Hello,

We sell building sets under our own brand and have them made under contract. We want to add a ball-shaped, rechargeable motor hub, so that children can drive a model without loose wires or a phone. We expect to sell 20,000 a year, at a factory cost near €9 with tooling spread over three years.

It has to work with bricks that children already own: 4.8 mm studs at 8 mm pitch, matching brick sockets, 4.8 mm friction pins and 4.8 mm cross axles. Bricks should join above, below, behind and on at least one side. A wheel on its axle must stay on when the model is picked up. Please keep the hub within 52 mm in length, width and height, and under 55 g.

It should drive a 0.3 kg model on 60 mm wheels over short carpet at 0.15 m/s or more, both ways, for 2 hours a charge. The child chooses forward, stop or reverse on the hub and can see when it is on or running low. It charges from our 5 V micro USB leads and must not drive meanwhile.

Children are rough. Bricks go on with 50 N and come off with 30 N. The charging plug is pushed in with 35 N and knocked with 10 N, 20 mm out. The control sees 30 N inward or along its movement, and 15 N outward. The output sees 30 N along its axis, 20 N across it, and 0.2 N m when a wheel is forced against the drive. A blocked wheel must not overheat anything.

Fluff and crumbs should stay out of the works. EN 71-1 and EN 62115 apply. Our returns bench must be able to change the battery with a screwdriver.

Regards,
Product manager, building sets

## Design

## What the carpet asks of the drive

The model weighs 0.3 × 9.81 = 2.94 N. I take drag on short carpet as a tenth of that. On a 30 mm wheel radius this needs 0.294 N × 30 mm = 8.8 mN m. The speed target needs 0.15 / (π × 0.06) × 60 = 48 rpm under that load.

The abuse loads are far larger. A forced wheel puts in 0.2 N m, over twenty times the driving torque, so it sizes the coupling.

## A ball set by twelve studs

A 4 × 4 field of studs without its corners reaches 15.1 mm from its middle. A 25.6 mm radius ball, cut 20 mm from its centre, gives a flat of √(25.6² − 20²) = 16 mm radius, which holds the twelve. The corner studs would reach 19.4 mm and are left out.

The top carries twelve studs. The bottom and back are brick sockets. One side has eight hollow studs and three pin holes, and the opposite side has the control and charging port. The output faces forward between four pin holes.

The drive sets the length along the output axis. From the output face, 24 mm ahead of the centre, the axle and coupling take 15 mm and the gearmotor 24 mm. Its terminals take 1.6 mm and a gap 0.6 mm. A 1.6 mm wall and a 1.9 mm brick socket make 44.7 mm in all.

## Choices weighed at the limits

| Choice | Taken | Alternative | Why it loses |
|---|---|---|---|
| Energy | 200 mAh lithium pouch, 4.5 g | two rechargeable AAA cells, about 24 g | the hub would weigh about 64 g |
| Cell length | 27 mm | 32 mm | its ends would cut through the base plate's neck, 15.95 mm from the middle |
| Ratio | 150:1 | 50:1 | rated torque falls to 8.3 mN m, under the 8.8 needed |
| | | 300:1 | 37.5 rpm unloaded is only 0.12 m/s |
| Gears | bought metal gearmotor | our own moulded train | several more moulds for 20,000 hubs a year, which works against the cost aim |
| Shell seam | across the output axis | level, through the ball's middle | front pin holes and rear socket would lie across the draw and need slides |
| Coupling | zinc dog on the shaft | acetal socket directly on the shaft | see below |

## Four windows between two shells

The shells part at the ball's centre. Front and rear features lie along the draw, so neither shell mould needs slides. The other four faces are round windows, half in each shell. Three plates and a light ring sit in them, with tongues 0.85 mm past the opening, behind a ledge. No glue or clips are needed. In exchange, each of those four moulds has two slides for the groove between lip and tongue.

Four 2 × 16 screws enter from behind through wells hidden in the rear brick socket. They clamp the motor cradle between the shells and reach 5.8 mm into the pilot holes of the front bosses. One longer boss lets the cradle seat only one way. A key across the seam does the same for the rear shell.

## Torque through metal, wheel loads through the housing

The motor gives 0.95 mN m stalled. Through 150:1 at 65 % that is 0.09 N m, and the drive is rated at 0.025 N m. At 8.8 mN m it turns at 75 × (1 − 8.8/90) = 68 rpm, or 0.21 m/s.

The 3 mm shaft has a flat 2.2 mm wide. At 0.2 N m, half the flat carries about 0.2 / 0.000745 = 268 N. On the least engaged length, 3.1 mm, that is 77 MPa on average and about twice that at the edge. Die-cast zinc yields near 210 MPa and takes this. Acetal on the full 4.1 mm flat would still see 59 MPa on average and 117 MPa at the edge, against a yield near 65 MPa, so it would give way.

The dog's four wings pass the torque to the acetal socket at 2.6 mm radius, with about 9 MPa on the plastic, averaged over all four, or 36 MPa if one takes it all. The shaft is 5.5 mm long; at 10 mm it would stand 3 mm into the axle's hole.

The socket runs in the front shell and in the cradle, 12 mm apart. With a wheel 8 mm out, 20 N across gives 33 N at the front bearing and 13 N at the rear. Bearing play (0.1 mm) and gearbox pilot play (0.05 mm) just use up the wings' 0.15 mm float. Nothing is left for tolerances, so the float must grow to spare the shaft even without torque. Under torque the wings can share unevenly and put some side load on it. A ledge in the cradle takes the 30 N of an axle pushed in.

The front bearing's gap, 0.1 mm a side, would let fluff through to the inner bearing. A felt ring in the front cap stops it between the two. Its bore is cut 0.1 mm a side under the hub, which the bearing's play can use up; it must be cut smaller if tests show a gap.

## A control that is also a brick

A three-position slide switch gives forward, stop and reverse, and needs no radio. Its cap has two studs, so a brick can serve as a larger handle. When pressed, the cap bears on the switch's frame. When pulled, a shield round its foot catches behind the panel.

A cap moved to one end bares 9.35 − 5.2 = 4.15 mm of slot behind it. The shield closes this from behind: its trailing end still reaches 12.15 − 2 = 10.15 mm from the middle, 0.8 mm past the slot. Its leading end runs into a notch in the light ring.

A sleeve on the panel surrounds the USB socket with 0.05 mm a side. A 10 N knock 20 mm out becomes about 10 × 24.8 / 4.6 = 54 N at the sleeve's outer end; this spares the solder joints the bending moment, but they still hold the socket's foot against about 44 N sideways. Pushing the plug in pulls on the two board screws.

## Stall, charge and wiring

A start or stall draws 0.46 A. The cell allows 0.6 A, switch and fuse 0.5 A, plugs and regulator 1 A, and the bridge 1.8 A. Board and LEDs add 0.01 A, which leaves switch and fuse only 0.03 A. Motors vary, so the order must cap their stall current. Over 0.25 A for longer than a start, the bridge latches off until the switch passes its middle. Charging power holds the bridge asleep.

Four LEDs shine into the ring round the panel. Two motor leads and three cell leads end in keyed plugs, with their slack in ducts over and under the motor. No lead crosses a moving joint.

## Materials and processes

| Pieces | Material | Process and what it asks |
|---|---|---|
| Two shells | ABS | injection moulding; draft along the output axis, 1.6 mm walls |
| Top, base and side plates | ABS | injection moulding with two slides |
| Light ring | diffusing PC | the same; feet lead light from the LEDs |
| Switch panel, slider, cradle | ABS | injection moulding, two-plate moulds |
| Output socket | acetal | injection moulding; gate on a sunk flat, clear of the running surface |
| Drive dog | zinc | die casting, then broached to a slip fit |
| Pin-hole caps | silicone | compression moulding |
| Cell pad | EVA foam | die cutting |
| Board | FR4 | two layers, etched and soldered |
| Gearmotor, cell, switch, connectors, screws, felt ring | – | bought |

## Built from the front, opened from the back

The switch unit, drive, side plate and base plate are made up first. With the front shell face down, the socket, dog, front cap, felt ring and drive go in. The base, side and switch units slide into their windows. The leads are plugged in and the hub is tested while still open. The top plate and rear shell close it.

To change the cell, the bench removes four screws, the rear shell and the top plate, pulls the plug and slides out the base plate. Peeling the cell off its foam tape could tear the pouch and set it alight, so the bench gets base plate, fresh pad and new cell, with its leads and plug, as one spare. It is the base unit that the line makes up anyway, and the old cell stays on its old plate. Each change then costs a moulding more.

## Check against the brief

| Target | Verdict |
|---|---|
| 52 mm each way | met: 46.3 × 44.7 × 43.3 mm over the studs |
| Under 55 g | met by estimate: 45 g, of which the gearmotor is 10 g |
| 0.3 kg at 0.15 m/s | to be tested: 0.21 m/s by calculation, at an assumed drag |
| 2 hours | to be tested: an estimated 79 mA for the motor and 10 mA for board and LEDs give 200 / 89 = 2.2 h with a new cell, little margin for age: below 178 mAh it misses, so the buyer must say whether an aged cell counts, or the draw must fall. The felt ring's drag shortens this and must be measured: at (460 − 79) / (90 − 8.8) = 4.7 mA per mN m, 2.3 mN m of it would use up the 11 mA left above 2 h |
| Fit to bricks, pins and axles | to be tested on real ones before the moulds are finished |
| Wheel stays on | to be tested, also after an axle has long sat in it, as acetal creeps: grip estimated at 10 N when new |
| Brick, plug and control loads | to be tested; pushed along, the switch's knob stops 0.15 mm before the cap meets its slot's end, so its strength must be worked out for 30 N |
| Output, 30 N and 20 N | to be tested; the housing takes both, apart from what the wings pass to the shaft |
| Output, 0.2 N m | to be tested: dog and socket should hold, but the gear train is near its own limit and there is no clutch; its maker must state that limit, and if it is under 0.2 N m a slip clutch is needed |
| Blocked wheel | to be tested; the cut-off limits heating, but a drag just under 0.25 A never trips it and must be tried too |
| Forward, stop, reverse; status; no drive on charge | three switch positions: met; lights and charging lock-out: to be tested on the first boards |
| Charging from the 5 V micro USB leads | to be tested with them, as the socket's mouth lies 1.4 mm inside the panel's face |
| Bricks on four sides | met: twelve studs above, twelve-stud sockets below and behind, eight studs on one side |
| Fluff and crumbs | to be tested with both: seven pin holes are capped, the port ends in a closed socket with 0.05 mm a side round it, a felt ring stops what passes the output's front bearing, and the slider's shield overlaps the slot by 10.15 − 9.35 = 0.8 mm at full travel. Fine fluff can still lie in that bearing, or creep through the 0.25 mm between shield and panel |
| EN 71-1, EN 62115 | to be tested; the cell is behind screws |
| Battery change | to be tested: a screwdriver opens the hub, but the cell can't be trusted to come off its foam tape undamaged, hence the spare |
| €9 | not costed: parts, work and tooling over 60,000 hubs must be priced before release; served by the bought gearmotor, shell moulds without slides, and no radio |

design.py (build123d, millimetres) builds the pieces and their assembly, and ends with product, the parts list, where each made piece names the folder of its shop programs. Its other words: bodies: what moves as one, the first standing still; joins: how the copies of a body hold; joints: a tree, each at 0 in the pose drawn; holds_by: the pair that keeps a setting, or hand, or load; stops: copies that meet at the end of a range; couples: gears, screws, belts and cables; cables: drawn only; order: each copy with the way it comes from, and how far; show: about six seconds of the product at work; yearly: how many are made in a year; spec: the ratings, loads, sizes and flows of such a product; drives: what moves each axis; tools: tool points with their payload; unit: two parts of one bought reducer or screw. Part 1 of 2:

FILE: design.py
"""Ball-shaped, rechargeable motor hub for building bricks.

The output faces -y, the switch +x, the stud pad -x. Each moulding is built with its draw
along z, and z is the distance from the middle of the ball.
"""

from math import asin, degrees, radians, sqrt, tan

from build123d import *


# Building-brick standard: studs, tubes, pin holes and the cross axle
PITCH = 8
STUD_D, STUD_H, STUD_EDGE = 4.88, 1.7, 0.2  # the 4.8 stud, with 0.04 a side for a brick to clutch
STUD_BORE = 3.14  # grips the 3.18 bar and the 3.2 pin under a plate
TUBE_FLATS, TUBE_BORE, SCALLOP_D, SOCKET_DEPTH, TUBE_LEAD = 6.47, 4.8, 4.9, 1.9, 0.25  # the 6.5 / 4.8 tube, fitted to studs of 4.85 to 4.9
TUBE_D = 6.65  # between the flats that meet the studs, so that the wall fills
MIDDLE_TUBE_D = 6.55  # this one has no flats, and also grips studs of 4.8
PIN_D, PIN_COLLAR_D, PIN_COLLAR_H, PIN_GRIP, PIN_ROOM = 4.85, 6.2, 0.8, 6.4, 8
AXLE_D, AXLE_ARM, AXLE_ROOT, AXLE_DEPTH = 4.85, 1.85, 0.7, 8
AXLE_GRIP, GRIP_SPAN, GRIP_RAMP = 4.72, (18.5, 21.5), 1  # across two lands that pinch an axle of 4.75 to 4.8
STUDS = [(x * PITCH / 2, y * PITCH / 2) for x in (-3, -1, 1, 3) for y in (-3, -1, 1, 3) if abs(x * y) < 9]

# Moulding
WALL, RIB, DRAFT, ROOT_FILLET = 1.6, 1, 0.5, 0.5
FIT, RUN, LOOSE = 0.1, 0.15, 0.2  # play a side: seated, running, free
CRUSH_R, CRUSH = 0.3, 0.1  # crush ribs in a pressed-on bore: radius, and how far the knob flattens each
LEAD_IN, SMALL_LEAD_IN = 0.3, 0.2  # entry chamfers
STUD_CORE_D = 2.4  # cored from behind against sink marks

# Ball
BALL_R, FACE, SEAT = 25.6, 20, 19.2
SEAM_BREAK = 0.1
ROOM_R = BALL_R - WALL
LAP_R, LAP_H = 24.7, 1  # step that laps the seam
WINDOW_R, LEDGE = 16.05, 17.1  # opening for each plate and the ledge behind it
STEP, STEP_R = 18.55, 16.35  # step in the window that the plate's lip bears on
GATE_LAND = 6  # flat for the gate, under the light ring's lip; it runs out in the window's arch, so that it draws
KEY_AT, KEY_W = 5, 2  # rib that clocks each plate
CORNER_RIB_R = 20.2  # ribs behind the four narrow strips between the windows
SEAM_KEY_L, SEAM_KEY_H = 2.6, 3  # one of them reaches across the seam and clocks the rear shell

# Front shell
NOSE_ROOT, NOSE_FACE, NOSE_R, NOSE_BLEND, NOSE_EDGE = 20, 24, 13.2, 5, 0.8
NOSE_ROOM_ROOT, NOSE_ROOM_R = 18.9, 12.4
PIN_TUBE_D, BEARING_TUBE_D = 6.9, 10.4
PIN_TUBE_END = NOSE_FACE - PIN_COLLAR_H - PIN_GRIP
MOUTH_EDGE = 0.2
BOSS_D, BOSS_END, PILOT_D, PILOT_DEPTH, WEB_END = 4.2, 11.7, 1.5, 10.7, 19
SCREW_SPAN = 2 * PITCH  # the four screws lie in the U-shaped recesses of the rear socket
KEY_BOSS_AT, KEY_BOSS_END = (-SCREW_SPAN / 2, SCREW_SPAN / 2), 8.7  # one longer boss clocks the cradle

# Rear shell
REAR_FACE, REAR_RIM_R, RIM_BLEND, SOCKET_R = 20.7, 15.8, 0.8, 14.8
REAR_FLOOR = REAR_FACE - SOCKET_DEPTH
WELL_D, WELL_BORE, WELL_FLOOR, WELL_CUP, SCREW_HOLE_D = 6, 4.1, 1.5, 0.9, 2.3
SPACER_END = 3  # the wells reach this far past the seam and meet the cradle
SCREW_SEAT = WELL_FLOOR - SPACER_END

# Plates and light ring
PLATE_R, PLATE_FACE_R, PLATE_EDGE = 16.9, 16, 0.4
NECK_R, NECK_BORE_R = WINDOW_R - FIT, 14.9
TONGUE_TOP, TONGUE_END, TONGUE_W, TONGUE_LEAD = LEDGE - FIT, 16, 24, 0.2
GRID_RIB = 1.2
BASE_FACE, BASE_RIM_R, BASE_ROOT = 21.6, 15.9, 20.1
BASE_INSIDE = 17.8
NEST_TOP, NEST_SIDE_L, NEST_END_L, NEST_PLAY, BASE_TONGUE_W = 14.3, 12, 8, 0.3, 15.6  # walls round the cell
PAD_R, PAD_W, PAD_H, PAD_CORNER = 15.3, 13, 2.4, 2.5
RING_BORE_R, RING_EDGE = 15, 1
RING_SHELF_R, FOOT_W, FOOT_T, ARCH_W, ARCH_H = 12.3, 5.6, 1.3, 2.8, 1.2  # feet that catch the light of the LEDs

# Switch panel and slider
PANEL_R, PANEL_BACK = RING_BORE_R - RUN, FACE - WALL
SLOT_L, SLOT_W = 18.7, 7.8
PORT_W, PORT_H, PORT_DROP, PORT_CORNER, PORT_CHAMFER = 8.3, 3.2, 9.6, 0.8, 1
PORT_COLLAR_H, PORT_WALL, PORT_PLAY = 3, 1.2, 0.05  # sleeve round the USB socket
ARROW_TIP, ARROW_PITCH, ARROW_H, ARROW_W, ARROW_DEPTH = 14.3, 1.3, 2.6, 0.9, 0.3
SLIDER_L, SLIDER_W, SLIDER_TOP, SLIDER_EDGE, TRAVEL = 14.4, 7.4, 20.5, 0.25, 2
SLIDER_BOTTOM, SLIDER_WALL, SHIELD_L, SHIELD_W, KNOB_BOSS, KNOB_RELIEF = 18.15, 1, 24.3, 9.8, 3.6, 0.25  # the shield covers the slot from behind
PANEL_BOSS_D, PANEL_PILOT_D, BOARD_SCREWS = 3.6, 1.35, [(6.3, -8), (-6.3, 8)]
POST_AT, POST_D, PEG_D = (0, 12.2), 2.4, 1.5  # keys the ring and locates the board

# Output socket and drive dog
SLEEVE_D, CROSS_SET_BACK = 7.1, 0.3
HUB_D, HUB_END, HUB_SHOULDER, HUB_FLOOR = 8.4, 11.9, 17.9, 15.2
GATE_FLAT_AT, GATE_FLAT_DEPTH = 16.9, 0.5  # flat for the gate, from here to the hub's shoulder
DOG_D, DOG_SPAN, WING_SPAN, WING_W, DOG_PLAY = 4.6, (10.4, 14.7), 6.4, 1.8, 0.03

# Cradle, rubber caps and cell pad
CRADLE_NOSE_D, CRADLE_NOSE, CRADLE_WALL, CRADLE_PLATE, POCKET_DEPTH = 11, 15, 1.2, 22.2, 5
CUP_D, CUP_DEPTH, CAP_RIB_L = 6.2, 1.2, 5
THRUST_BORE, PILOT_PLAY, HEAD_ROOM_D, MOUNT_HOLE_D = 6, 0.05, 3.5, 1.8
DUCT_W, DUCT_SPAN, DUCT_WALL, DUCT_FLOOR_END, DUCT_MOUTH = 7.2, (6.2, 9), 0.9, 1, 11  # ducts for the leads' slack, over and under the motor
GUARD_END, GUARD_REACH, FIN_END, POCKET_LEAD = 16.5, 9.2, 11.5, 0.5  # walls between leads and screw wells; fin behind the side cap
CAP_WALL, CAP_STRETCH, CAP_SQUEEZE, FRONT_CAP_SKIRT, SIDE_CAP_SKIRT = 0.9, 0.2, 0.3, 1.5, 2
CAP_LEAD, BARB_ROOM_D = 0.4, 5.8
FELT_D = 10  # felt ring round the output socket's hub
SIDE_CAP_END = FACE + PAD_H - PIN_ROOM - CAP_WALL
FOAM_L, FOAM_W, FOAM_T, FOAM_CORNER = 20, 16, 1, 2

# N20 gearmotor with a 3 mm D-shaft
GEAR_FACE, RATIO, OUTPUT_RPM = 9, 150, 75
MOTOR_W, MOTOR_H, GEARBOX_L, MOTOR_L = 12, 10, 9, 15
SHAFT_D, SHAFT_FLAT, SHAFT_L = 3, 2.5, 5.5
BUSH_D, BUSH_H, TAIL_BUSH_D, TAIL_BUSH_H, JOURNAL_D, SPINDLE_D, OIL_GAP = 4, 0.7, 5, 1, 2, 1, 0.04
GEAR_PLATES = [(0, 1), (4, 0.6), (8.2, 0.8)]  # depth behind the face and thickness
PILLAR_AT, PILLAR_D, LAY_AT, MOUNT_SPAN, MOUNT_D = (4.6, 3.6), 2, (3.4, -1.8), 9, 1.6
TAG_AT, TAG_W, TAG_T, TAG_L = 4.2, 1.5, 0.3, 1.6

# Pouch cell 502025, at its largest sizes with the protection board
CELL_L, CELL_W, CELL_T, CELL_CORNER, CELL_EDGE, CELL_HEAD_L, CELL_HEAD_T = 27, 20.5, 5.2, 1, 0.5, 4, 3.5
CELL_BOTTOM = BASE_INSIDE - FOAM_T

# Board and the parts on it
BOARD_R, BOARD_T, BOARD_BACK, BOARD_HOLE_D = 14, 1, 12.8, 1.9
BOARD_TOP = BOARD_BACK + BOARD_T
LED_R, LED_ANGLE = 12.6, 55
SWITCH_L, SWITCH_W, SWITCH_H, SWITCH_FRAME, KNOB, KNOB_H, KNOB_GAP = 13, 3.6, 3.5, 0.3, 1.5, 2, 0.05
SWITCH_PINS = [(x, y) for y in (1.25, -1.25) for x in (-4, -2, 2, 4)]
SWITCH_PIN_D, SWITCH_HOLE_D, LEG_L = 0.55, 0.8, 2
USB_W, USB_H, USB_CHAMFER, USB_WALL, USB_L, USB_DEPTH = 6.9, 1.85, 0.75, 0.3, 4.8, 3.6  # micro USB type B receptacle
USB_TONGUE_W, USB_TONGUE_T, USB_PITCH = 5, 0.6, 0.65
USB_PINS = [((n - 2) * USB_PITCH, -0.78 if n % 2 else 0.22) for n in range(5)]  # pin 1 is on the left with the wide side up
USB_PIN_D, USB_PIN_HOLE_D, USB_LEG_SPAN, USB_LEG_W, USB_LEG_HOLE_D = 0.25, 0.44, 7.15, 0.9, 1.35
JST_PITCH, JST_L, JST_H, JST_WALL, JST_DEPTH, JST_HEAD = 1, 4.25, 2.9, 0.5, 3, 2  # JST SH socket and plug
JST_TAIL_L, JST_TAIL_W = 0.8, 0.2
JST_MOUTH, JST_GRIP, MOTOR_PLUG_AT, CELL_PLUG_AT = 11.5, 0.02, 3.15, -2.65
LEAD_D, LEAD_BEND = 0.6, 1.9  # 28 AWG with a thin FEP wall
LOOP_PITCH, LOOP_TURN, LEAD_Y = 0.62, 6, 16  # slack loops in the cradle's ducts, and the leads' way behind the motor

# Screws: thread and length
SHELL_SCREW, BOARD_SCREW, MOTOR_SCREW = (2, 16), (1.7, 5), (MOUNT_D, 2.5)

ON = (Align.CENTER, Align.CENTER, Align.MIN)
UNDER = (Align.CENTER, Align.CENTER, Align.MAX)


def level(z):
    return Plane.XY.offset(z)


def rim(part, z, radius=None):
    """The edges of a part that lie at height z; with a radius, only such circles."""
    edges = part.edges().filter_by(lambda e: abs(e.bounding_box().min.Z - z) + abs(e.bounding_box().max.Z - z) < 1e-3)
    return edges.filter_by(GeomType.CIRCLE).filter_by(lambda e: abs(e.radius - radius) < 0.06) if radius else edges


def corner(sketch, x, y):
    return sketch.vertices().sort_by_distance((x, y, 0))[0]


def post(d, start, end):
    """A drafted round post or core pin, d across at its free end at height start, and wider toward its root at end."""
    root = d / 2 + abs(end - start) * tan(radians(DRAFT))
    return Solid.make_cone(d / 2, root, abs(end - start), Plane((0, 0, start), z_dir=(0, 0, end - start)))


def blade(width, height, start, end):
    """A drafted rectangular rib or core, width x height at its free end at height start, and larger toward its root at end."""
    more = 2 * abs(end - start) * tan(radians(DRAFT))
    root = Face.make_rect(width + more, height + more, Plane((0, 0, end), (1, 0, 0), (0, 0, start - end)))
    return Solid.extrude_taper(root, (0, 0, start - end), DRAFT)


def dome_section(radius, root, top_r, top, blend=0, edge=0, seam=0):
    """Half of the ball's section: an arc from the seam up to root, then straight to the flat top."""
    root_r = sqrt(radius**2 - root**2)
    with BuildSketch(Plane.XZ) as section:
        with BuildLine():
            CenterArc((0, 0), radius, 0, degrees(asin(root / radius)))
            Polyline((root_r, root), (top_r, top), (0, top), (0, 0), (radius, 0))
        make_face()
        if blend:
            fillet(corner(section, root_r, root), blend)
        if edge:
            fillet(corner(section, top_r, top), edge)
        if seam:
            chamfer(corner(section, radius, 0), seam)
    return section.sketch


def skin(section):
    """The section turned about z, with four flats for the plates."""
    with BuildPart() as body:
        revolve(section, Axis.Z)
        Box(2 * SEAT, 2 * SEAT, BALL_R, align=ON, mode=Mode.INTERSECT)
    return body.part


def room(section):
    """The section turned about z, between four drafted ledges"""
    width = 2 * (LEDGE + PLATE_R * tan(radians(DRAFT)))
    with BuildPart() as body:
        revolve(section, Axis.Z)
        with BuildSketch():
            Rectangle(width, width)
        extrude(amount=BALL_R, taper=DRAFT, mode=Mode.INTERSECT)
    return body.part


def front_skin():
    return skin(dome_section(BALL_R, NOSE_ROOT, NOSE_R, NOSE_FACE, NOSE_BLEND, NOSE_EDGE, SEAM_BREAK))


def rear_skin():
    root = sqrt(BALL_R**2 - REAR_RIM_R**2)
    return skin(dome_section(BALL_R, root, REAR_RIM_R, REAR_FACE, RIM_BLEND, seam=SEAM_BREAK))


def half_shell(outside, inside, down, key_gap=0):
    """What both shells share: the wall, four half windows with their keys, and corner ribs, of which the upper one by the side plate begins key_gap from the seam."""
    with BuildPart() as ribs:
        with BuildSketch():
            with PolarLocations(CORNER_RIB_R, 4, 45):
                Rectangle(BALL_R - CORNER_RIB_R, RIB, align=(Align.MIN, Align.CENTER))
        extrude(amount=SEAT, taper=-DRAFT)
        if key_gap:
            with Locations((-BALL_R / 2, -down * BALL_R / 2)):
                Box(BALL_R, BALL_R, key_gap, align=ON, mode=Mode.SUBTRACT)
        Sphere(BALL_R - WALL / 2, mode=Mode.INTERSECT)
    with BuildPart() as window:
        with BuildSketch():
            Polygon((TONGUE_END, 0), (TONGUE_END, WINDOW_R), (STEP, WINDOW_R), (STEP, STEP_R + FIT), (SEAT, PLATE_R + FIT), (SEAT, 0), align=None)
        revolve(axis=Axis.X)
    with BuildPart() as gate_land:
        with Locations((STEP, -down * PLATE_R)):
            Box(SEAT - STEP, 2 * (PLATE_R - WINDOW_R), GATE_LAND, align=(Align.MIN, Align.CENTER, Align.MIN))
        add(outside, mode=Mode.INTERSECT)
    with BuildPart() as shell:
        add(outside)
        add(inside, mode=Mode.SUBTRACT)
        with PolarLocations(LEDGE - RIB / 2 + FIT, 4), Locations((0, KEY_AT, WINDOW_R)):
            Box(RIB + 2 * FIT, KEY_W, 2 * WALL)
        with PolarLocations(0, 4):
            add(window.part, mode=Mode.SUBTRACT)
        add(gate_land.part)
        add(ribs.part)
    return shell.part


def brick_socket(floor):
    """The room that twelve studs enter: a round pocket with five tubes, and four U-shaped recesses that open to the rim."""
    recesses = PolarLocations(PITCH * sqrt(2) + PITCH / 2, 4, 45).locations
    with BuildSketch() as tubes:
        with Locations(*recesses):
            SlotCenterToCenter(PITCH, TUBE_D)
        with PolarLocations(PITCH, 4):
            Circle(TUBE_D / 2)
        with Locations(*STUDS):
            RegularPolygon((PITCH * sqrt(2) - TUBE_FLATS) / 2, 8, major_radius=False, rotation=22.5, mode=Mode.SUBTRACT)
        Circle(MIDDLE_TUBE_D / 2)
        with Locations((0, 0), *PolarLocations(PITCH, 4)):
            Circle(TUBE_BORE / 2, mode=Mode.SUBTRACT)
    with BuildPart() as lead_in:
        with BuildSketch(Plane.XZ), Locations((TUBE_D / 2 + FIT, floor + SOCKET_DEPTH)):
            Polygon((0, 0), (-TUBE_LEAD - FIT, 0), (0, -TUBE_LEAD - FIT), align=None)
        revolve(axis=Axis.Z)
    with BuildPart() as pocket:
        with BuildSketch(level(floor)):
            Circle(SOCKET_R)
            with Locations(*STUDS):
                Circle(SCALLOP_D / 2)
            add(tubes.sketch, mode=Mode.SUBTRACT)
        extrude(amount=SOCKET_DEPTH)
        with BuildSketch(level(floor + SOCKET_DEPTH)):
            with Locations(*recesses):
                SlotCenterToCenter(PITCH, TUBE_BORE)
        extrude(amount=-SOCKET_DEPTH, taper=2 * DRAFT)
        with Locations((0, 0), *PolarLocations(PITCH, 4)):
            add(lead_in.part)
    return pocket.part


def boss_ends():
    """Place of each screw boss, and the height at which it meets the cradle."""
    places = [(x * SCREW_SPAN / 2, y * SCREW_SPAN / 2) for x in (-1, 1) for y in (-1, 1)]
    return [(at, KEY_BOSS_END if at == KEY_BOSS_AT else BOSS_END) for at in places]


def make_front_shell():
    ceiling = NOSE_FACE - WALL
    inside = room(dome_section(ROOM_R, NOSE_ROOM_ROOT, NOSE_ROOM_R, ceiling, NOSE_BLEND + WALL, ROOT_FILLET))
    with BuildPart() as pin_tube:
        add(post(PIN_TUBE_D, PIN_TUBE_END, ceiling))
        chamfer(rim(pin_tube, PIN_TUBE_END), LEAD_IN)
    with BuildPart() as shell:
        add(half_shell(front_skin(), inside, -1))
        # Lap at the seam
        with BuildSketch():
            add(shell.faces().group_by(Axis.Z)[0])
            Circle(LAP_R, mode=Mode.INTERSECT)
            Circle(ROOM_R, mode=Mode.SUBTRACT)
        extrude(amount=LAP_H, dir=(0, 0, -1))
        # Key across the seam
        with Locations(Rot(0, 0, 135)), Locations((CORNER_RIB_R + SEAM_KEY_L / 2, 0)):
            Box(SEAM_KEY_L, RIB, SEAM_KEY_H, align=UNDER)
        # Bearing tube, pin tubes, screw bosses and their webs
        add(post(BEARING_TUBE_D, PIN_TUBE_END, ceiling))
        with PolarLocations(PITCH, 4):
            add(pin_tube.part)
        for at, end in boss_ends():
            with Locations(at):
                add(post(BOSS_D, end, ceiling))
        with BuildSketch(level(WEB_END)):
            with PolarLocations(PITCH, 4):
                Rectangle(RIB, SCREW_SPAN)
        extrude(amount=ceiling - WEB_END, taper=-DRAFT)
        with GridLocations(SCREW_SPAN, SCREW_SPAN, 2, 2):
            add(post(PILOT_D, BOSS_END + PILOT_DEPTH, BOSS_END), mode=Mode.SUBTRACT)
        with Locations(KEY_BOSS_AT):
            add(post(SCREW_HOLE_D, BOSS_END, KEY_BOSS_END), mode=Mode.SUBTRACT)
        chamfer(rim(shell, BOSS_END, BOSS_D / 2) + rim(shell, KEY_BOSS_END, BOSS_D / 2) + rim(shell, BOSS_END, PILOT_D / 2 + FIT), SMALL_LEAD_IN)
        # Four pin holes, narrowest at the inner edge, where a pin's barbs catch
        with PolarLocations(PITCH, 4):
            add(post(PIN_D, PIN_TUBE_END, NOSE_FACE - PIN_COLLAR_H), mode=Mode.SUBTRACT)
            add(post(PIN_COLLAR_D, NOSE_FACE - PIN_COLLAR_H, NOSE_FACE), mode=Mode.SUBTRACT)
        fillet(rim(shell, NOSE_FACE, PIN_COLLAR_D / 2) + rim(shell, NOSE_FACE - PIN_COLLAR_H, PIN_D / 2), MOUTH_EDGE)
        # Outer bearing of the output socket
        add(post(SLEEVE_D + 2 * FIT, NOSE_FACE, PIN_TUBE_END), mode=Mode.SUBTRACT)
        thrust_face = HUB_SHOULDER + LOOSE
        add(post(HUB_D + 2 * LOOSE, thrust_face, PIN_TUBE_END), mode=Mode.SUBTRACT)
        chamfer(rim(shell, thrust_face, SLEEVE_D / 2 + RUN), SMALL_LEAD_IN)
    return shell.part


def make_rear_shell():
    ceiling = REAR_FLOOR - WALL
    inside = room(dome_section(ROOM_R, ceiling, SOCKET_R, ceiling))
    with BuildPart() as shell:
        add(half_shell(rear_skin(), inside, 1, SEAM_KEY_H + LOOSE))
        # Rebate for the lap
        with BuildSketch():
            Circle(LAP_R + FIT)
            Circle(ROOM_R - RUN, mode=Mode.SUBTRACT)
        extrude(amount=LAP_H + RUN, mode=Mode.SUBTRACT)
        # Brick socket
        add(brick_socket(REAR_FLOOR), mode=Mode.SUBTRACT)
        # Screw wells, each with a cup for the cradle's tube
        with GridLocations(SCREW_SPAN, SCREW_SPAN, 2, 2):
            add(post(WELL_D, -SPACER_END - WELL_CUP, ceiling))
            add(post(WELL_BORE, SCREW_SEAT, REAR_FLOOR), mode=Mode.SUBTRACT)
            add(post(SCREW_HOLE_D, SCREW_SEAT, -SPACER_END), mode=Mode.SUBTRACT)
            add(post(BOSS_D + 2 * FIT, -SPACER_END, -SPACER_END - WELL_CUP), mode=Mode.SUBTRACT)
        fillet(rim(shell, ceiling).filter_by(GeomType.CIRCLE).filter_by(lambda e: e.radius < WELL_D), ROOT_FILLET)
        chamfer(rim(shell, -SPACER_END - WELL_CUP), SMALL_LEAD_IN)
    return shell.part


def plate_blank(crown, rounded, radius):
    """A disc whose neck fits a window, with two notched tongues that reach behind the ledge.
    crown: the rest of its section, from the lip over the face to the neck's bore; one of its corners is rounded."""
    with BuildPart() as plate:
        with BuildSketch(Plane.XZ) as section:
            Polygon((NECK_BORE_R, TONGUE_END), (PLATE_R, TONGUE_END), (PLATE_R, TONGUE_TOP), (NECK_R, TONGUE_TOP),
                    (NECK_R, STEP), (STEP_R, STEP), (PLATE_R, SEAT), *crown, align=None)
            chamfer(corner(section, PLATE_R, TONGUE_TOP), TONGUE_LEAD)
            fillet(corner(section, *rounded), radius)
            fillet(corner(section, *crown[-1]), ROOT_FILLET)
        revolve(axis=Axis.Z)
        # Tongues and key notches
        with BuildSketch(level(TONGUE_END)):
            with PolarLocations(PLATE_R, 2, 180), Locations((0, -KEY_AT)):
                Rectangle(PLATE_R, KEY_W + 2 * FIT)
            Circle(NECK_R, mode=Mode.SUBTRACT)
            with GridLocations(0, TONGUE_W + PLATE_R, 1, 2):
                Rectangle(2 * PLATE_R, PLATE_R)
        extrude(amount=TONGUE_TOP - TONGUE_END, mode=Mode.SUBTRACT)
    return plate.part


def flat_plate():
    edge = (PLATE_FACE_R, FACE)
    return plate_blank([edge, (0, FACE), (0, FACE - WALL), (NECK_BORE_R, FACE - WALL)], edge, PLATE_EDGE)


def make_top_plate():
    with BuildPart() as plate:
        add(flat_plate())
        with Locations(level(FACE)), Locations(*STUDS):
            Cylinder(STUD_D / 2, STUD_H, align=ON)
        fillet(rim(plate, FACE + STUD_H), STUD_EDGE)
        # Stud cores and a grid of ribs
        with Locations(level(FACE - WALL)), Locations(*STUDS):
            Cylinder(STUD_CORE_D / 2, STUD_H, align=ON, mode=Mode.SUBTRACT)
        with BuildSketch(level(FACE - WALL)):
            with GridLocations(PITCH, 0, 3, 1):
                Rectangle(GRID_RIB, 2 * NECK_R)
            with GridLocations(0, PITCH, 1, 3):
                Rectangle(2 * NECK_R, GRID_RIB)
            Circle((NECK_R + NECK_BORE_R) / 2, mode=Mode.INTERSECT)
        extrude(amount=TONGUE_TOP - FACE + WALL)
    return plate.part


def make_base_plate():
    root, length, width = (BASE_RIM_R, BASE_ROOT), CELL_L + 2 * NEST_PLAY, CELL_W + 2 * NEST_PLAY
    crown = [root, (BASE_RIM_R, BASE_FACE), (0, BASE_FACE), (0, BASE_INSIDE), (NECK_BORE_R, BASE_INSIDE)]
    with BuildPart() as plate:
        add(plate_blank(crown, root, RIM_BLEND))
        add(brick_socket(BASE_FACE - SOCKET_DEPTH), mode=Mode.SUBTRACT)
        # Nest for the cell: the neck is cut back at its corners, and four walls locate it
        with BuildSketch(level(TONGUE_END)):
            Rectangle(length, width)
            with GridLocations(0, (TONGUE_W + BASE_TONGUE_W) / 2, 1, 2):
                Rectangle(2 * PLATE_R, (TONGUE_W - BASE_TONGUE_W) / 2)
        extrude(amount=TONGUE_TOP - TONGUE_END, mode=Mode.SUBTRACT)
        with GridLocations(0, width + RIB, 1, 2):
            add(blade(NEST_SIDE_L, RIB, NEST_TOP, BASE_INSIDE))
        with GridLocations(length + GRID_RIB, 0, 2, 1):
            add(blade(GRID_RIB, NEST_END_L, NEST_TOP, BASE_INSIDE))
        chamfer(rim(plate, NEST_TOP), LEAD_IN)
    return plate.part


def pad_outline(inset):
    with BuildSketch() as outline:
        Circle(PAD_R - inset)
        Rectangle(2 * BALL_R, PAD_W - 2 * inset, mode=Mode.INTERSECT)
        fillet(outline.vertices().filter_by(lambda v: abs(v.Y) > 1), PAD_CORNER - inset)
    return outline.sketch


def make_side_plate():
    top = FACE + PAD_H
    with BuildPart() as plate:
        add(flat_plate())
        with BuildSketch(level(FACE)):
            add(pad_outline(0))
        extrude(amount=PAD_H, taper=2 * DRAFT)
        # Eight hollow studs
        with Locations(level(top)), GridLocations(PITCH, PITCH, 4, 2):
            Cylinder(STUD_D / 2, STUD_H, align=ON)
        with Locations(level(top + STUD_H)), GridLocations(PITCH, PITCH, 4, 2):
            Hole(STUD_BORE / 2, STUD_H)
        fillet(rim(plate, top + STUD_H, STUD_D / 2), STUD_EDGE)
        chamfer(rim(plate, top + STUD_H, STUD_BORE / 2), SMALL_LEAD_IN)
        # The pad is cored from behind, round three pin tubes
        with BuildSketch(level(FACE - WALL)):
            add(pad_outline(WALL))
        extrude(amount=PAD_H, taper=2 * DRAFT, mode=Mode.SUBTRACT)
        with GridLocations(PITCH, 0, 3, 1):
            add(post(PIN_TUBE_D, top - PIN_GRIP, top - WALL))
        with Locations(level(FACE - WALL)):
            Box(2 * PITCH, RIB, PAD_H, align=ON)
        # Three pin holes, narrowest at the inner edge, where a pin's barbs catch
        with GridLocations(PITCH, 0, 3, 1):
            add(post(PIN_D, top - PIN_GRIP, top), mode=Mode.SUBTRACT)
        chamfer(rim(plate, top - PIN_GRIP, PIN_TUBE_D / 2), LEAD_IN)
    return plate.part


def make_light_ring():
    edge, sleeve = (PLATE_FACE_R, FACE), USB_WALL + PORT_PLAY + PORT_WALL + RUN
    crown = [edge, (RING_BORE_R, FACE), (RING_BORE_R, PANEL_BACK), (RING_SHELF_R, PANEL_BACK),
             (RING_SHELF_R, TONGUE_TOP), (NECK_BORE_R, TONGUE_TOP)]
    with BuildPart() as ring:
        add(plate_blank(crown, edge, RING_EDGE))
        # Four feet stand on the board, each arched over an LED
        with BuildSketch(level(TONGUE_TOP)):
            with PolarLocations(RING_SHELF_R + FIT + FOOT_T / 2, 4, LED_ANGLE):
                Rectangle(FOOT_T, FOOT_W)
        extrude(amount=BOARD_TOP - TONGUE_TOP, taper=2 * DRAFT)
        with Locations(level(BOARD_TOP)), PolarLocations(LED_R, 4, LED_ANGLE):
            Box(FOOT_W, ARCH_W, ARCH_H, align=ON, mode=Mode.SUBTRACT)
        # Notches for the panel's key post and for its sleeve round the USB socket
        with Locations(level(PANEL_BACK)):
            with Locations(POST_AT):
                Hole(POST_D / 2 + RUN, WALL)
            with Locations((0, -PORT_DROP)):
                Box(USB_W + 2 * sleeve, USB_H + 2 * sleeve, WALL, align=UNDER, mode=Mode.SUBTRACT)
        # Two notches into which the ends of the slider's shield run
        with BuildSketch(level(PANEL_BACK)):
            SlotOverall(SHIELD_L + 2 * (TRAVEL + LOOSE), SHIELD_W + 2 * LOOSE)
        extrude(amount=-WALL, mode=Mode.SUBTRACT)
        # Relief over the shells' gate lands
        with Locations((0, NECK_R, STEP)):
            Box(2 * PLATE_R, WALL, SEAT - STEP, align=(Align.CENTER, Align.MIN, Align.MIN), mode=Mode.SUBTRACT)
    return ring.part


def usb_outline(width, height, bevel, radius):
    """The shape of a micro USB plug: wide side up, lower corners bevelled."""
    with BuildSketch() as outline:
        Rectangle(width, height)
        chamfer(outline.vertices().group_by(Axis.Y)[0], bevel)
        fillet(outline.vertices().group_by(Axis.Y)[-1], radius)
        fillet(outline.vertices().filter_by(lambda v: v.Y < bevel - height / 2 + 0.01), radius)
    return outline.sketch


def usb_shell(more=0):
    """The outside of the USB socket's shell, and more all round."""
    wall = USB_WALL + more
    return usb_outline(USB_W + 2 * wall, USB_H + 2 * wall, USB_CHAMFER + wall / 2, 2 * USB_WALL)


def make_switch_panel():
    with BuildPart() as panel:
        with Locations(level(PANEL_BACK)):
            Cylinder(PANEL_R, WALL, align=ON)

        # Screw bosses and key post
        with Locations(*BOARD_SCREWS):
            add(post(PANEL_BOSS_D, BOARD_TOP, PANEL_BACK))
        fillet(rim(panel, PANEL_BACK, PANEL_BOSS_D / 2), SMALL_LEAD_IN)
        with BuildSketch(level(PANEL_BACK)):
            with Locations((0, -PORT_DROP)):
                add(usb_shell(PORT_PLAY + PORT_WALL))
                add(usb_shell(PORT_PLAY), mode=Mode.SUBTRACT)
        extrude(amount=-PORT_COLLAR_H)
        chamfer(panel.faces().filter_by(Plane.XY).sort_by_distance((0, -PORT_DROP, BOARD_TOP + RIB))[0].inner_wires()[0].edges(), LEAD_IN)
        with Locations(level(BOARD_TOP)), Locations(*BOARD_SCREWS):
            Cylinder(PANEL_PILOT_D / 2, BOARD_SCREW[1], align=ON, mode=Mode.SUBTRACT)
        with Locations(POST_AT):
            add(post(POST_D, BOARD_TOP, PANEL_BACK))
            add(post(PEG_D, BOARD_BACK, BOARD_TOP))
        chamfer(rim(panel, BOARD_BACK) + rim(panel, BOARD_TOP, PANEL_PILOT_D / 2), SMALL_LEAD_IN)
        # Slider slot
        with BuildSketch(level(PANEL_BACK)):
            SlotOverall(SLOT_L, SLOT_W)
        extrude(amount=WALL, mode=Mode.SUBTRACT)
        # Charging port
        with BuildSketch(level(PANEL_BACK)):
            with Locations((0, -PORT_DROP)):
                add(usb_outline(PORT_W, PORT_H, PORT_CHAMFER, PORT_CORNER))
        extrude(amount=WALL, mode=Mode.SUBTRACT)
        fillet(rim(panel, FACE).filter_by(lambda e: (e @ 0.5 - Vector(0, 0, FACE)).length < ARROW_TIP), MOUTH_EDGE)
        # Two sunk chevrons at each end of the slot
        half = ARROW_H / 2
        with BuildSketch(level(FACE)):
            with PolarLocations(ARROW_TIP, 2), Locations((0, 0), (-ARROW_PITCH, 0)):
                Polygon((0, 0), (-half, half), (-half - ARROW_W, half), (-ARROW_W, 0), (-half - ARROW_W, -half), (-half, -half), align=None)
        extrude(amount=-ARROW_DEPTH, mode=Mode.SUBTRACT)
    return panel.part


def make_slider():
    roof, foot = BOARD_TOP + SWITCH_H + KNOB_H, BOARD_TOP + SWITCH_H + FIT
    with BuildPart() as slider:
        with BuildSketch(level(SLIDER_BOTTOM)):
            SlotOverall(SLIDER_L, SLIDER_W)
        extrude(amount=SLIDER_TOP - SLIDER_BOTTOM)
        fillet(rim(slider, SLIDER_TOP), SLIDER_EDGE)
        with Locations(level(SLIDER_TOP)), GridLocations(PITCH, 0, 2, 1):
            Cylinder(STUD_D / 2, STUD_H, align=ON)
        fillet(rim(slider, SLIDER_TOP + STUD_H), STUD_EDGE)
        # A shield behind the panel covers the slot over the whole travel and keeps the cap in
        with BuildSketch(level(SLIDER_BOTTOM)):
            SlotOverall(SHIELD_L, SHIELD_W)
        extrude(amount=foot - SLIDER_BOTTOM)
        # Hollow, with a boss that bears on the switch's frame when a brick is pressed on
        with BuildSketch(level(foot)):
            SlotOverall(SLIDER_L - 2 * SLIDER_WALL, SLIDER_W - 2 * SLIDER_WALL)
        extrude(amount=roof - foot, mode=Mode.SUBTRACT)
        with Locations(level(roof)):
            with GridLocations(PITCH, 0, 2, 1):
                Cylinder(STUD_CORE_D / 2, STUD_H, align=ON, mode=Mode.SUBTRACT)
            Box(KNOB_BOSS, KNOB_BOSS, roof - foot, align=UNDER)
        # Square socket with four crush ribs, pressed on the knob
        with BuildSketch(level(foot)):
            Rectangle(KNOB + 2 * FIT, KNOB + 2 * FIT)
            with PolarLocations(KNOB / 2 - CRUSH + CRUSH_R, 4):
                Circle(CRUSH_R, mode=Mode.SUBTRACT)
        extrude(amount=roof + KNOB_RELIEF - foot, mode=Mode.SUBTRACT)
        with BuildSketch(level(foot)):
            Rectangle(KNOB + 2 * LOOSE, KNOB + 2 * LOOSE)
        extrude(amount=2 * LEAD_IN, taper=45, mode=Mode.SUBTRACT)
    return slider.part


def d_section(less=0):
    """The shaft's section, less so much across."""
    with BuildSketch() as section:
        Circle((SHAFT_D - less) / 2)
        with Locations((0, SHAFT_FLAT - (SHAFT_D + less) / 2)):
            Rectangle(SHAFT_D, SHAFT_D, align=(Align.CENTER, Align.MIN), mode=Mode.SUBTRACT)
    return section.sketch


def dog_section(play=0):
    with BuildSketch() as section:
        with PolarLocations(0, 2, 0, 180):
            Rectangle(2 * WING_SPAN, WING_W + 2 * play)
        Circle(WING_SPAN / 2 + play, mode=Mode.INTERSECT)
        Circle(DOG_D / 2 + play)
    return section.sketch


def make_output_socket():
    """Runs in the front shell and in the cradle, which take all loads of a wheel or gear; the dog passes only torque."""
    with BuildPart() as socket:
        # Sleeve
        with BuildSketch(Plane.XZ) as section:
            Polygon((0, HUB_END), (HUB_D / 2, HUB_END), (HUB_D / 2, HUB_SHOULDER), (SLEEVE_D / 2, HUB_SHOULDER),
                    (SLEEVE_D / 2, NOSE_FACE), (0, NOSE_FACE), align=None)
            chamfer(corner(section, HUB_D / 2, HUB_END), SMALL_LEAD_IN)
            fillet(corner(section, SLEEVE_D / 2, NOSE_FACE), SEAM_BREAK)
        revolve(axis=Axis.Z)
        # A flat keeps the gate's stub inside the hub's running circle
        with Locations((HUB_D / 2, 0, GATE_FLAT_AT)):
            Box(2 * GATE_FLAT_DEPTH, HUB_D, HUB_SHOULDER - GATE_FLAT_AT, align=ON, mode=Mode.SUBTRACT)
        # Cross hole for a brick axle, with a round, dished mouth
        with BuildSketch(level(NOSE_FACE)) as cross:
            Rectangle(SLEEVE_D, AXLE_ARM)
            Rectangle(AXLE_ARM, SLEEVE_D)
            fillet(cross.vertices().sort_by_distance((0, 0, 0))[:4], AXLE_ROOT)
            Circle(AXLE_D / 2, mode=Mode.INTERSECT)
        extrude(amount=-AXLE_DEPTH, mode=Mode.SUBTRACT)
        with BuildSketch(Plane.XZ):
            Polygon((0, NOSE_FACE), (0, NOSE_FACE - CROSS_SET_BACK - AXLE_D / 4), (AXLE_D / 2, NOSE_FACE - CROSS_SET_BACK),
                    (AXLE_D / 2 + SEAM_BREAK, NOSE_FACE), align=None)
        revolve(axis=Axis.Z, mode=Mode.SUBTRACT)
        # Two ramped lands pinch the axle's tips; the sleeve springs oval and holds it with about 10 N
        with BuildSketch(Plane.XZ):
            Polygon((AXLE_GRIP / 2, GRIP_SPAN[1]), (AXLE_GRIP / 2, GRIP_SPAN[0]), (AXLE_D / 2 + FIT, GRIP_SPAN[0] - GRIP_RAMP),
                    (AXLE_D / 2 + FIT, GRIP_SPAN[1] + GRIP_RAMP), align=None)
            mirror(about=Plane.YZ)
        extrude(amount=AXLE_ARM / 2, both=True)
        # Pocket in which the dog floats
        with BuildSketch(level(HUB_END)):
            add(dog_section(RUN))
        extrude(amount=HUB_FLOOR - HUB_END, mode=Mode.SUBTRACT)
        chamfer(socket.faces().sort_by(Axis.Z)[0].inner_wires()[0].edges(), SMALL_LEAD_IN)
    return socket.part


def make_drive_dog():
    """Slips onto the D-shaft, and is shut in between the end of its flat and the socket's floor.
    Metal bears on the flat, and four wings pass the torque to the socket at twice the radius"""
    with BuildPart() as dog:
        with BuildSketch(level(HUB_END)):
            add(dog_section())
        extrude(amount=DOG_SPAN[1] - HUB_END)
        with Locations(level(HUB_END)):
            Cylinder(DOG_D / 2, HUB_END - DOG_SPAN[0], align=UNDER)
        chamfer(rim(dog, DOG_SPAN[1], WING_SPAN / 2), LEAD_IN)
        with BuildSketch(level(DOG_SPAN[0])):
            add(d_section(-DOG_PLAY))
        extrude(amount=DOG_SPAN[1] - DOG_SPAN[0], mode=Mode.SUBTRACT)
        chamfer(dog.faces().sort_by(Axis.Z)[0].inner_wires()[0].edges(), LEAD_IN)
    return dog.part


def make_cradle():
    """Carries the gearmotor, the socket's inner bearing and the leads, and is clamped between the shells"""
    front, cup_rim, ledge = GEAR_FACE + CRADLE_WALL, BOSS_END + CUP_DEPTH, HUB_END - LOOSE
    outer_w, duct_h, duct_y = DUCT_W + 2 * DUCT_WALL, DUCT_SPAN[1] - DUCT_SPAN[0], sum(DUCT_SPAN) / 2
    side, play = MOTOR_W / 2, FIT + (GEAR_FACE + GUARD_END) * tan(radians(DRAFT))
    with BuildPart() as cradle:
        with BuildSketch(level(GEAR_FACE)):
            RectangleRounded(CRADLE_PLATE, CRADLE_PLATE, BOSS_D / 2)
        extrude(amount=CRADLE_WALL)
        # Pocket walls, two ducts, a channel toward the plugs, and a fin that backs the side cap behind all three pin holes
        add(blade(MOTOR_W + 2 * CRADLE_WALL, MOTOR_H + 2 * CRADLE_WALL, GEAR_FACE - POCKET_DEPTH, GEAR_FACE))
        add(blade(outer_w, 2 * (DUCT_SPAN[1] + DUCT_WALL), -GUARD_END, GEAR_FACE))
        with Locations(((side + GUARD_REACH) / 2, 0)):
            add(blade(GUARD_REACH - side, outer_w, -GUARD_END, GEAR_FACE))
        with Locations((-side - (play + RIB) / 2, 0)):
            add(blade(play + RIB, DUCT_W, -FIN_END, GEAR_FACE))
        with Locations((-(side + SIDE_CAP_END - 2 * LOOSE) / 2, 0)):
            add(blade(SIDE_CAP_END - 2 * LOOSE - side, RIB, -FIN_END, front))
        # Their cores, from the rear
        with BuildSketch(level(-GUARD_END)):
            Rectangle(MOTOR_W + 2 * play, MOTOR_H + 2 * play)
            with GridLocations(0, 2 * duct_y, 1, 2):
                Rectangle(DUCT_W, duct_h)
            with Locations((side + play + DUCT_WALL, 0)):
                Rectangle(PITCH, DUCT_W, align=(Align.MIN, Align.CENTER))
        extrude(amount=GEAR_FACE + GUARD_END, taper=DRAFT, mode=Mode.SUBTRACT)
        # The ducts' floors cover the open gears; further back the motor's flats are their floors
        with BuildSketch(level(-GUARD_END)):
            Rectangle(DUCT_W, 2 * duct_y)
        extrude(amount=GUARD_END - DUCT_FLOOR_END, taper=DRAFT, mode=Mode.SUBTRACT)
        # Behind the ducts' mouths only the side walls go on; they keep the leads from the screw wells
        with BuildSketch(level(-GUARD_END)):
            Rectangle(DUCT_W, CRADLE_PLATE)
            Rectangle(CRADLE_PLATE, DUCT_W, align=(Align.MIN, Align.CENTER))
        extrude(amount=GUARD_END - DUCT_MOUTH, taper=DRAFT, mode=Mode.SUBTRACT)
        with BuildSketch(level(-GUARD_END)):
            Rectangle(MOTOR_W + 2 * (play + POCKET_LEAD), MOTOR_H + 2 * (play + POCKET_LEAD))
        extrude(amount=2 * POCKET_LEAD, taper=45, mode=Mode.SUBTRACT)
        # Four spacer tubes, each with a cup for a boss of the front shell
        for at, end in boss_ends():
            with Locations(at):
                add(post(BOSS_D, SPACER_END, GEAR_FACE))
                add(post(CUP_D, cup_rim, front))
                if end < front:
                    add(post(CUP_D, end - CRADLE_WALL, front))
                add(post(BOSS_D + 2 * FIT, end, cup_rim), mode=Mode.SUBTRACT)
                add(post(SCREW_HOLE_D, end, SPACER_END), mode=Mode.SUBTRACT)
        # Nose round the bearing and the two screw heads, and four ribs that back the front cap
        add(post(CRADLE_NOSE_D, CRADLE_NOSE, front))
        with GridLocations(MOUNT_SPAN, 0, 2, 1):
            add(post(HEAD_ROOM_D + 2 * RIB, CRADLE_NOSE, front))
        with PolarLocations(PITCH, 4):
            add(blade(CAP_RIB_L, CRADLE_WALL, CRADLE_NOSE, front))
        # Inner bearing of the output socket, and the ledge that stops it when an axle is pushed in
        add(post(HUB_D + 2 * FIT, ledge, CRADLE_NOSE), mode=Mode.SUBTRACT)
        add(post(THRUST_BORE, front, ledge), mode=Mode.SUBTRACT)
        mouths = rim(cradle, SPACER_END, BOSS_D / 2) + rim(cradle, cup_rim, BOSS_D / 2 + FIT) + rim(cradle, CRADLE_NOSE, HUB_D / 2 + FIT)
        chamfer(mouths, SMALL_LEAD_IN)
        # Pilot for the gearbox's bush, and its two screw holes
        with Locations(level(front)):
            Hole(BUSH_D / 2 + PILOT_PLAY, CRADLE_WALL)
            with GridLocations(MOUNT_SPAN, 0, 2, 1):
                Hole(MOUNT_HOLE_D / 2, CRADLE_WALL)
        with GridLocations(MOUNT_SPAN, 0, 2, 1):
            add(post(HEAD_ROOM_D, front, CRADLE_NOSE), mode=Mode.SUBTRACT)
        chamfer(rim(cradle, GEAR_FACE, BUSH_D / 2 + PILOT_PLAY).filter_by(lambda e: e.is_closed), SMALL_LEAD_IN)
    return cradle.part


def tube_cluster(more):
    with BuildSketch() as outline:
        Circle(BEARING_TUBE_D / 2 + more)
        with PolarLocations(PITCH, 4):
            Circle(PIN_TUBE_D / 2 + more)
    return outline.sketch


def make_front_cap():
    """Keeps dirt from the four output pin holes out of the open gearbox. Its skirt drops over the tubes, and the cradle squeezes it on"""
    back, top = CRADLE_NOSE - CAP_SQUEEZE, PIN_TUBE_END + FRONT_CAP_SKIRT
    with BuildPart() as cap:
        with BuildSketch(level(back)):
            add(tube_cluster(FIT + CAP_WALL))
        extrude(amount=top - back)
        with BuildSketch(level(PIN_TUBE_END)):
            add(tube_cluster(FIT))
        extrude(amount=FRONT_CAP_SKIRT, mode=Mode.SUBTRACT)
        chamfer(cap.faces().sort_by(Axis.Z)[-1].inner_wires()[0].edges(), CAP_LEAD)
        with Locations(level(PIN_TUBE_END)):
            Hole(FELT_D / 2 - FIT)  # grips the felt ring
        # Room for a pin's barbs, with the floor pushed forward by the cradle's ribs, and a web left round the felt ring
        with BuildSketch(level(PIN_TUBE_END)):
            with PolarLocations(PITCH, 4):
                Circle(BARB_ROOM_D / 2)
            Circle(FELT_D / 2 + LEAD_IN, mode=Mode.SUBTRACT)
        extrude(amount=-PIN_COLLAR_H - CAP_SQUEEZE, mode=Mode.SUBTRACT)
    return cap.part


def make_side_cap():
    """Keeps dirt from the three side pin holes out"""
    top, width = FACE + PAD_H - PIN_GRIP + SIDE_CAP_SKIRT, PIN_TUBE_D + 2 * CAP_WALL
    with BuildPart() as cap:
        with BuildSketch(level(SIDE_CAP_END)):
            SlotCenterToCenter(2 * PITCH, width)
        extrude(amount=top - SIDE_CAP_END)
        with Locations(level(top)), GridLocations(PITCH, 0, 3, 1):
            CounterBoreHole(BARB_ROOM_D / 2, PIN_TUBE_D / 2 - CAP_STRETCH, SIDE_CAP_SKIRT, SIDE_CAP_SKIRT + PIN_ROOM - PIN_GRIP)
        chamfer(rim(cap, top, PIN_TUBE_D / 2 - CAP_STRETCH), CAP_LEAD)
    return cap.part


def make_cell_pad():
    """EVA foam, adhesive on both faces"""
    with BuildPart() as pad:
        with BuildSketch():
            RectangleRounded(FOAM_L, FOAM_W, FOAM_CORNER)
        extrude(amount=FOAM_T)
    return pad.part


def make_board():
    """Charger, 3 V regulator, H-bridge, stall cut-off, low-cell detector and four LEDs"""
    with BuildPart() as board:
        with BuildSketch():
            Circle(BOARD_R)
            with Locations(*BOARD_SCREWS):
                Circle(BOARD_HOLE_D / 2, mode=Mode.SUBTRACT)
            with Locations(POST_AT):
                Circle(PEG_D / 2 + FIT, mode=Mode.SUBTRACT)
            with Locations(*SWITCH_PINS):
                Circle(SWITCH_HOLE_D / 2, mode=Mode.SUBTRACT)
            with Locations((0, -PORT_DROP)):
                with Locations(*USB_PINS):
                    Circle(USB_PIN_HOLE_D / 2, mode=Mode.SUBTRACT)
                with GridLocations(USB_LEG_SPAN, 0, 2, 1):
                    Circle(USB_LEG_HOLE_D / 2, mode=Mode.SUBTRACT)
        extrude(amount=BOARD_T)
    return board.part


# Bought parts. The four pieces of the gearmotor have their origin in the gearbox's face.
def make_gearbox():
    """Three plates, two pillars and the idle gears, which are drawn without teeth"""
    lay, other = LAY_AT, (-LAY_AT[0], -LAY_AT[1])
    gears = [(lay, 5, 7, 0.7), (lay, 1.9, 5.5, 1.5), ((0, 0), 5.9, 5.6, 0.7), ((0, 0), 2.8, 4.7, 0.9), (other, 5, 4.8, 0.7), (other, 1.8, 1.1, 3.7)]  # place, d, depth, width
    with BuildPart() as gearbox:
        for depth, thickness in GEAR_PLATES:
            with Locations(level(-depth)):
                Box(MOTOR_W, MOTOR_H, thickness, align=UNDER)
        with Locations(PILLAR_AT, (-PILLAR_AT[0], -PILLAR_AT[1])):
            Cylinder(PILLAR_D / 2, GEARBOX_L, align=UNDER)
        with Locations(lay, other):
            Cylinder(SPINDLE_D / 2, GEARBOX_L, align=UNDER)
        for place, d, depth, width in gears:
            with Locations((*place, -depth)):
                Cylinder(d / 2, width, align=UNDER)
        Cylinder(BUSH_D / 2, BUSH_H, align=ON)
        with GridLocations(MOUNT_SPAN, 0, 2, 1):
            Cylinder(MOUNT_D / 2, GEAR_PLATES[0][1], align=UNDER, mode=Mode.SUBTRACT)
        with Locations(level(BUSH_H)):
            CounterBoreHole((JOURNAL_D + OIL_GAP) / 2, (SHAFT_D + OIL_GAP) / 2, BUSH_H + GEAR_PLATES[0][1], GEARBOX_L)
        with Locations(level(-GEARBOX_L)):
            Cylinder(BUSH_D / 2, GEAR_PLATES[-1][1], align=ON, mode=Mode.SUBTRACT)
    return gearbox.part


def make_gearbox_shaft():
    wheel_d, wheel_w, wheel_depth, tail_l = 5.8, 2.8, 1.1, 6.4
    with BuildPart() as shaft:
        Cylinder(JOURNAL_D / 2, tail_l, align=UNDER)
        with Locations(level(-wheel_depth)):
            Cylinder(wheel_d / 2, wheel_w, align=UNDER)
            Cylinder(SHAFT_D / 2, wheel_depth + DOG_SPAN[0] - GEAR_FACE, align=ON)
        extrude(d_section(), amount=SHAFT_L)
    return shaft.part


def make_motor():
    bore_d, bore_l, front_wall = 7.8, 12.5, 0.6
    with BuildPart() as motor:
        with BuildSketch(level(-GEARBOX_L)):
            Circle(MOTOR_W / 2)
            Rectangle(2 * MOTOR_W, MOTOR_H, mode=Mode.INTERSECT)
        extrude(amount=-MOTOR_L)
        with Locations(level(-GEARBOX_L)):
            Cylinder(BUSH_D / 2, BUSH_H, align=ON)
        with Locations(level(-GEARBOX_L - MOTOR_L)):
            Cylinder(TAIL_BUSH_D / 2, TAIL_BUSH_H, align=UNDER)
            with GridLocations(2 * TAG_AT, 0, 2, 1):
                Box(TAG_T, TAG_W, TAG_L, align=UNDER)
        with Locations(level(-GEARBOX_L - front_wall)):
            Cylinder(bore_d / 2, bore_l, align=UNDER, mode=Mode.SUBTRACT)
        Hole((SPINDLE_D + OIL_GAP) / 2, GEARBOX_L + MOTOR_L + TAIL_BUSH_H)
    return motor.part

def make_motor_rotor():
    steps = [(SPINDLE_D, 6.6, 18.2), (2.6, 6.6, 1.5), (2, 9.7, 12.3), (7.2, 10.5, 8.5), (3, 19.5, 2)]  # spindle, pinion, spacers, armature, commutator: d, depth, length
    with BuildPart() as rotor:
        for d, depth, length in steps:
            with Locations(level(-depth)):
                Cylinder(d / 2, length, align=UNDER)
    return rotor.part


def make_cell():
    """The protection board and the thermistor are taped in at the thin end"""
    with BuildPart() as cell:
        with BuildSketch():
            RectangleRounded(CELL_W, CELL_L, CELL_CORNER)
        extrude(amount=CELL_T)
        fillet(rim(cell, 0) + rim(cell, CELL_T), CELL_EDGE)
        with Locations((0, CELL_L / 2, CELL_HEAD_T)):
            Box(CELL_W, 2 * CELL_HEAD_L, CELL_T, align=ON, mode=Mode.SUBTRACT)
    return cell.part


def make_felt_ring():
    """Drawn as it sits, opened by the output socket's hub and squeezed between bearing tube and cradle"""
    height = PIN_TUBE_END - CRADLE_NOSE
    with BuildPart() as felt:
        Cylinder(FELT_D / 2, height, align=ON)
        Cylinder((HUB_D + OIL_GAP) / 2, height, align=ON, mode=Mode.SUBTRACT)
    return felt.part


def make_switch():
    with BuildPart() as switch:
        Box(SWITCH_L, SWITCH_W, SWITCH_H, align=ON)
        with Locations(level(SWITCH_H - SWITCH_FRAME)):
            Box(SWITCH_L - 2 * SWITCH_FRAME, SWITCH_W - 2 * SWITCH_FRAME, KNOB_H, align=UNDER, mode=Mode.SUBTRACT)
            Box(KNOB + 2 * TRAVEL, KNOB + 2 * KNOB_GAP, SWITCH_FRAME, align=ON, mode=Mode.SUBTRACT)
        with Locations(*SWITCH_PINS):
            Cylinder(SWITCH_PIN_D / 2, LEG_L, align=UNDER)
    return switch.part


def make_switch_knob():
    with BuildPart() as knob:
        with Locations(level(SWITCH_H - SWITCH_FRAME - KNOB_GAP)):
            Box(SWITCH_L - 2 * (SWITCH_FRAME + TRAVEL + 2 * KNOB_GAP), SWITCH_W - 2 * (SWITCH_FRAME + KNOB_GAP), KNOB_H - 2 * KNOB_GAP, align=UNDER)
            Box(KNOB, KNOB, SWITCH_FRAME + KNOB_GAP + KNOB_H, align=ON)
    return knob.part


def make_usb_socket():
    floor = USB_L - USB_DEPTH
    with BuildPart() as socket:
        extrude(usb_shell(), amount=USB_L)
        with BuildSketch(level(floor)):
            add(usb_outline(USB_W, USB_H, USB_CHAMFER, USB_WALL))
        extrude(amount=USB_DEPTH, mode=Mode.SUBTRACT)
        # Tongue with five contacts
        with Locations((0, USB_H / 2 - USB_TONGUE_T, floor)):
            Box(USB_TONGUE_W, USB_TONGUE_T, USB_DEPTH - USB_TONGUE_T, align=ON)
            with Locations((0, -USB_TONGUE_T / 2)), GridLocations(USB_PITCH, 0, 5, 1):
                Box(USB_PIN_D, USB_WALL, USB_DEPTH, align=ON, mode=Mode.SUBTRACT)
        # Pins and shell legs
        with Locations(*USB_PINS):
            Cylinder(USB_PIN_D / 2, LEG_L - USB_WALL, align=UNDER)
        with GridLocations(USB_LEG_SPAN, 0, 2, 1):
            Box(USB_WALL, USB_LEG_W, LEG_L - USB_WALL, align=UNDER)
    return socket.part


def plug_nose(ways, more=0):
    """Section of a JST SH plug's nose, with the two ribs that key it."""
    width, height = (ways + 1) * JST_PITCH - JST_WALL + more, JST_H - 2 * JST_WALL + more
    with BuildSketch(Plane.YZ) as section:
        with Locations((0, JST_H / 2)):
            Rectangle(width, height)
            with Locations((0, -height / 4)):
                Rectangle(width + JST_WALL, height / 2)
    return section.sketch


def lead_socket(ways):
    """Side-entry JST SH socket; its mouth is at x = 0 and faces +x"""
    with BuildPart() as socket:
        Box(JST_L, (ways + 2) * JST_PITCH, JST_H, align=(Align.MAX, Align.CENTER, Align.MIN))
        extrude(plug_nose(ways), amount=-JST_DEPTH, mode=Mode.SUBTRACT)
        with Locations((-JST_L, 0)), GridLocations(0, JST_PITCH, 1, ways):
            Box(2 * JST_TAIL_L, JST_TAIL_W, JST_TAIL_W, align=ON)
    return socket.part


def lead_plug(ways):
    with BuildPart() as plug:
        extrude(plug_nose(ways, JST_GRIP), amount=-JST_DEPTH)
        with Locations((JST_HEAD / 2, 0, JST_H / 2)):
            Box(JST_HEAD, (ways + 1) * JST_PITCH + JST_WALL, JST_H - JST_WALL)
    return plug.part


def make_motor_socket():
    return lead_socket(2)


def make_cell_socket():
    return lead_socket(3)


def make_motor_plug():
    return lead_plug(2)


def make_cell_plug():
    return lead_plug(3)


def tapping_screw(d, length):
    """Pan head with a cross recess"""
    head_r, head_h = 0.95 * d, 0.83 * d
    with BuildPart() as screw:
        with BuildSketch(Plane.XZ):
            Polygon((0, -length), (0.1 * d, -length), (d / 2, 0.8 * d - length), (d / 2, 0), (head_r, 0),
                    (head_r, 0.48 * d), (0.65 * d, head_h), (0, head_h), align=None)
        revolve(axis=Axis.Z)
        with Locations(level(head_h)), PolarLocations(0, 2, 0, 180):
            Box(d, d / 4, d / 2, align=UNDER, mode=Mode.SUBTRACT)
    return screw.part


def make_shell_screw():
    return tapping_screw(*SHELL_SCREW)


def make_board_screw():
    return tapping_screw(*BOARD_SCREW)


def make_motor_screw():
    """ISO 7045 pan head"""
    d, length = MOTOR_SCREW
    head_d, head_h, crown = 3.2, 1.3, 0.6
    with BuildPart() as screw:
        Cylinder(head_d / 2, head_h, align=ON)
        chamfer(rim(screw, head_h), crown)
        Cylinder(d / 2, length, align=UNDER)
        chamfer(rim(screw, -length), SMALL_LEAD_IN)
        with Locations(level(head_h)), PolarLocations(0, 2, 0, 180):
            Box(d, d / 4, d / 2, align=UNDER, mode=Mode.SUBTRACT)
    return screw.part


# Frames at the ball's centre, with z toward each face
MIDDLE = Pos(0, 0, BASE_FACE)
FRONT, REAR = MIDDLE * Rot(90, 0, 0), MIDDLE * Rot(-90, 0, 0)
TOP, BASE, SIDE, PANEL = (MIDDLE * Location(Plane((0, 0, 0), (0, 1, 0), way)) for way in ((0, 0, 1), (0, 0, -1), (-1, 0, 0), (1, 0, 0)))
DRIVE = FRONT * Pos(0, 0, GEAR_FACE)
MOTOR_PLUG, CELL_PLUG = (PANEL * Pos(JST_MOUTH, at, BOARD_BACK) * Rot(180, 0, 0) for at in (MOTOR_PLUG_AT, CELL_PLUG_AT))
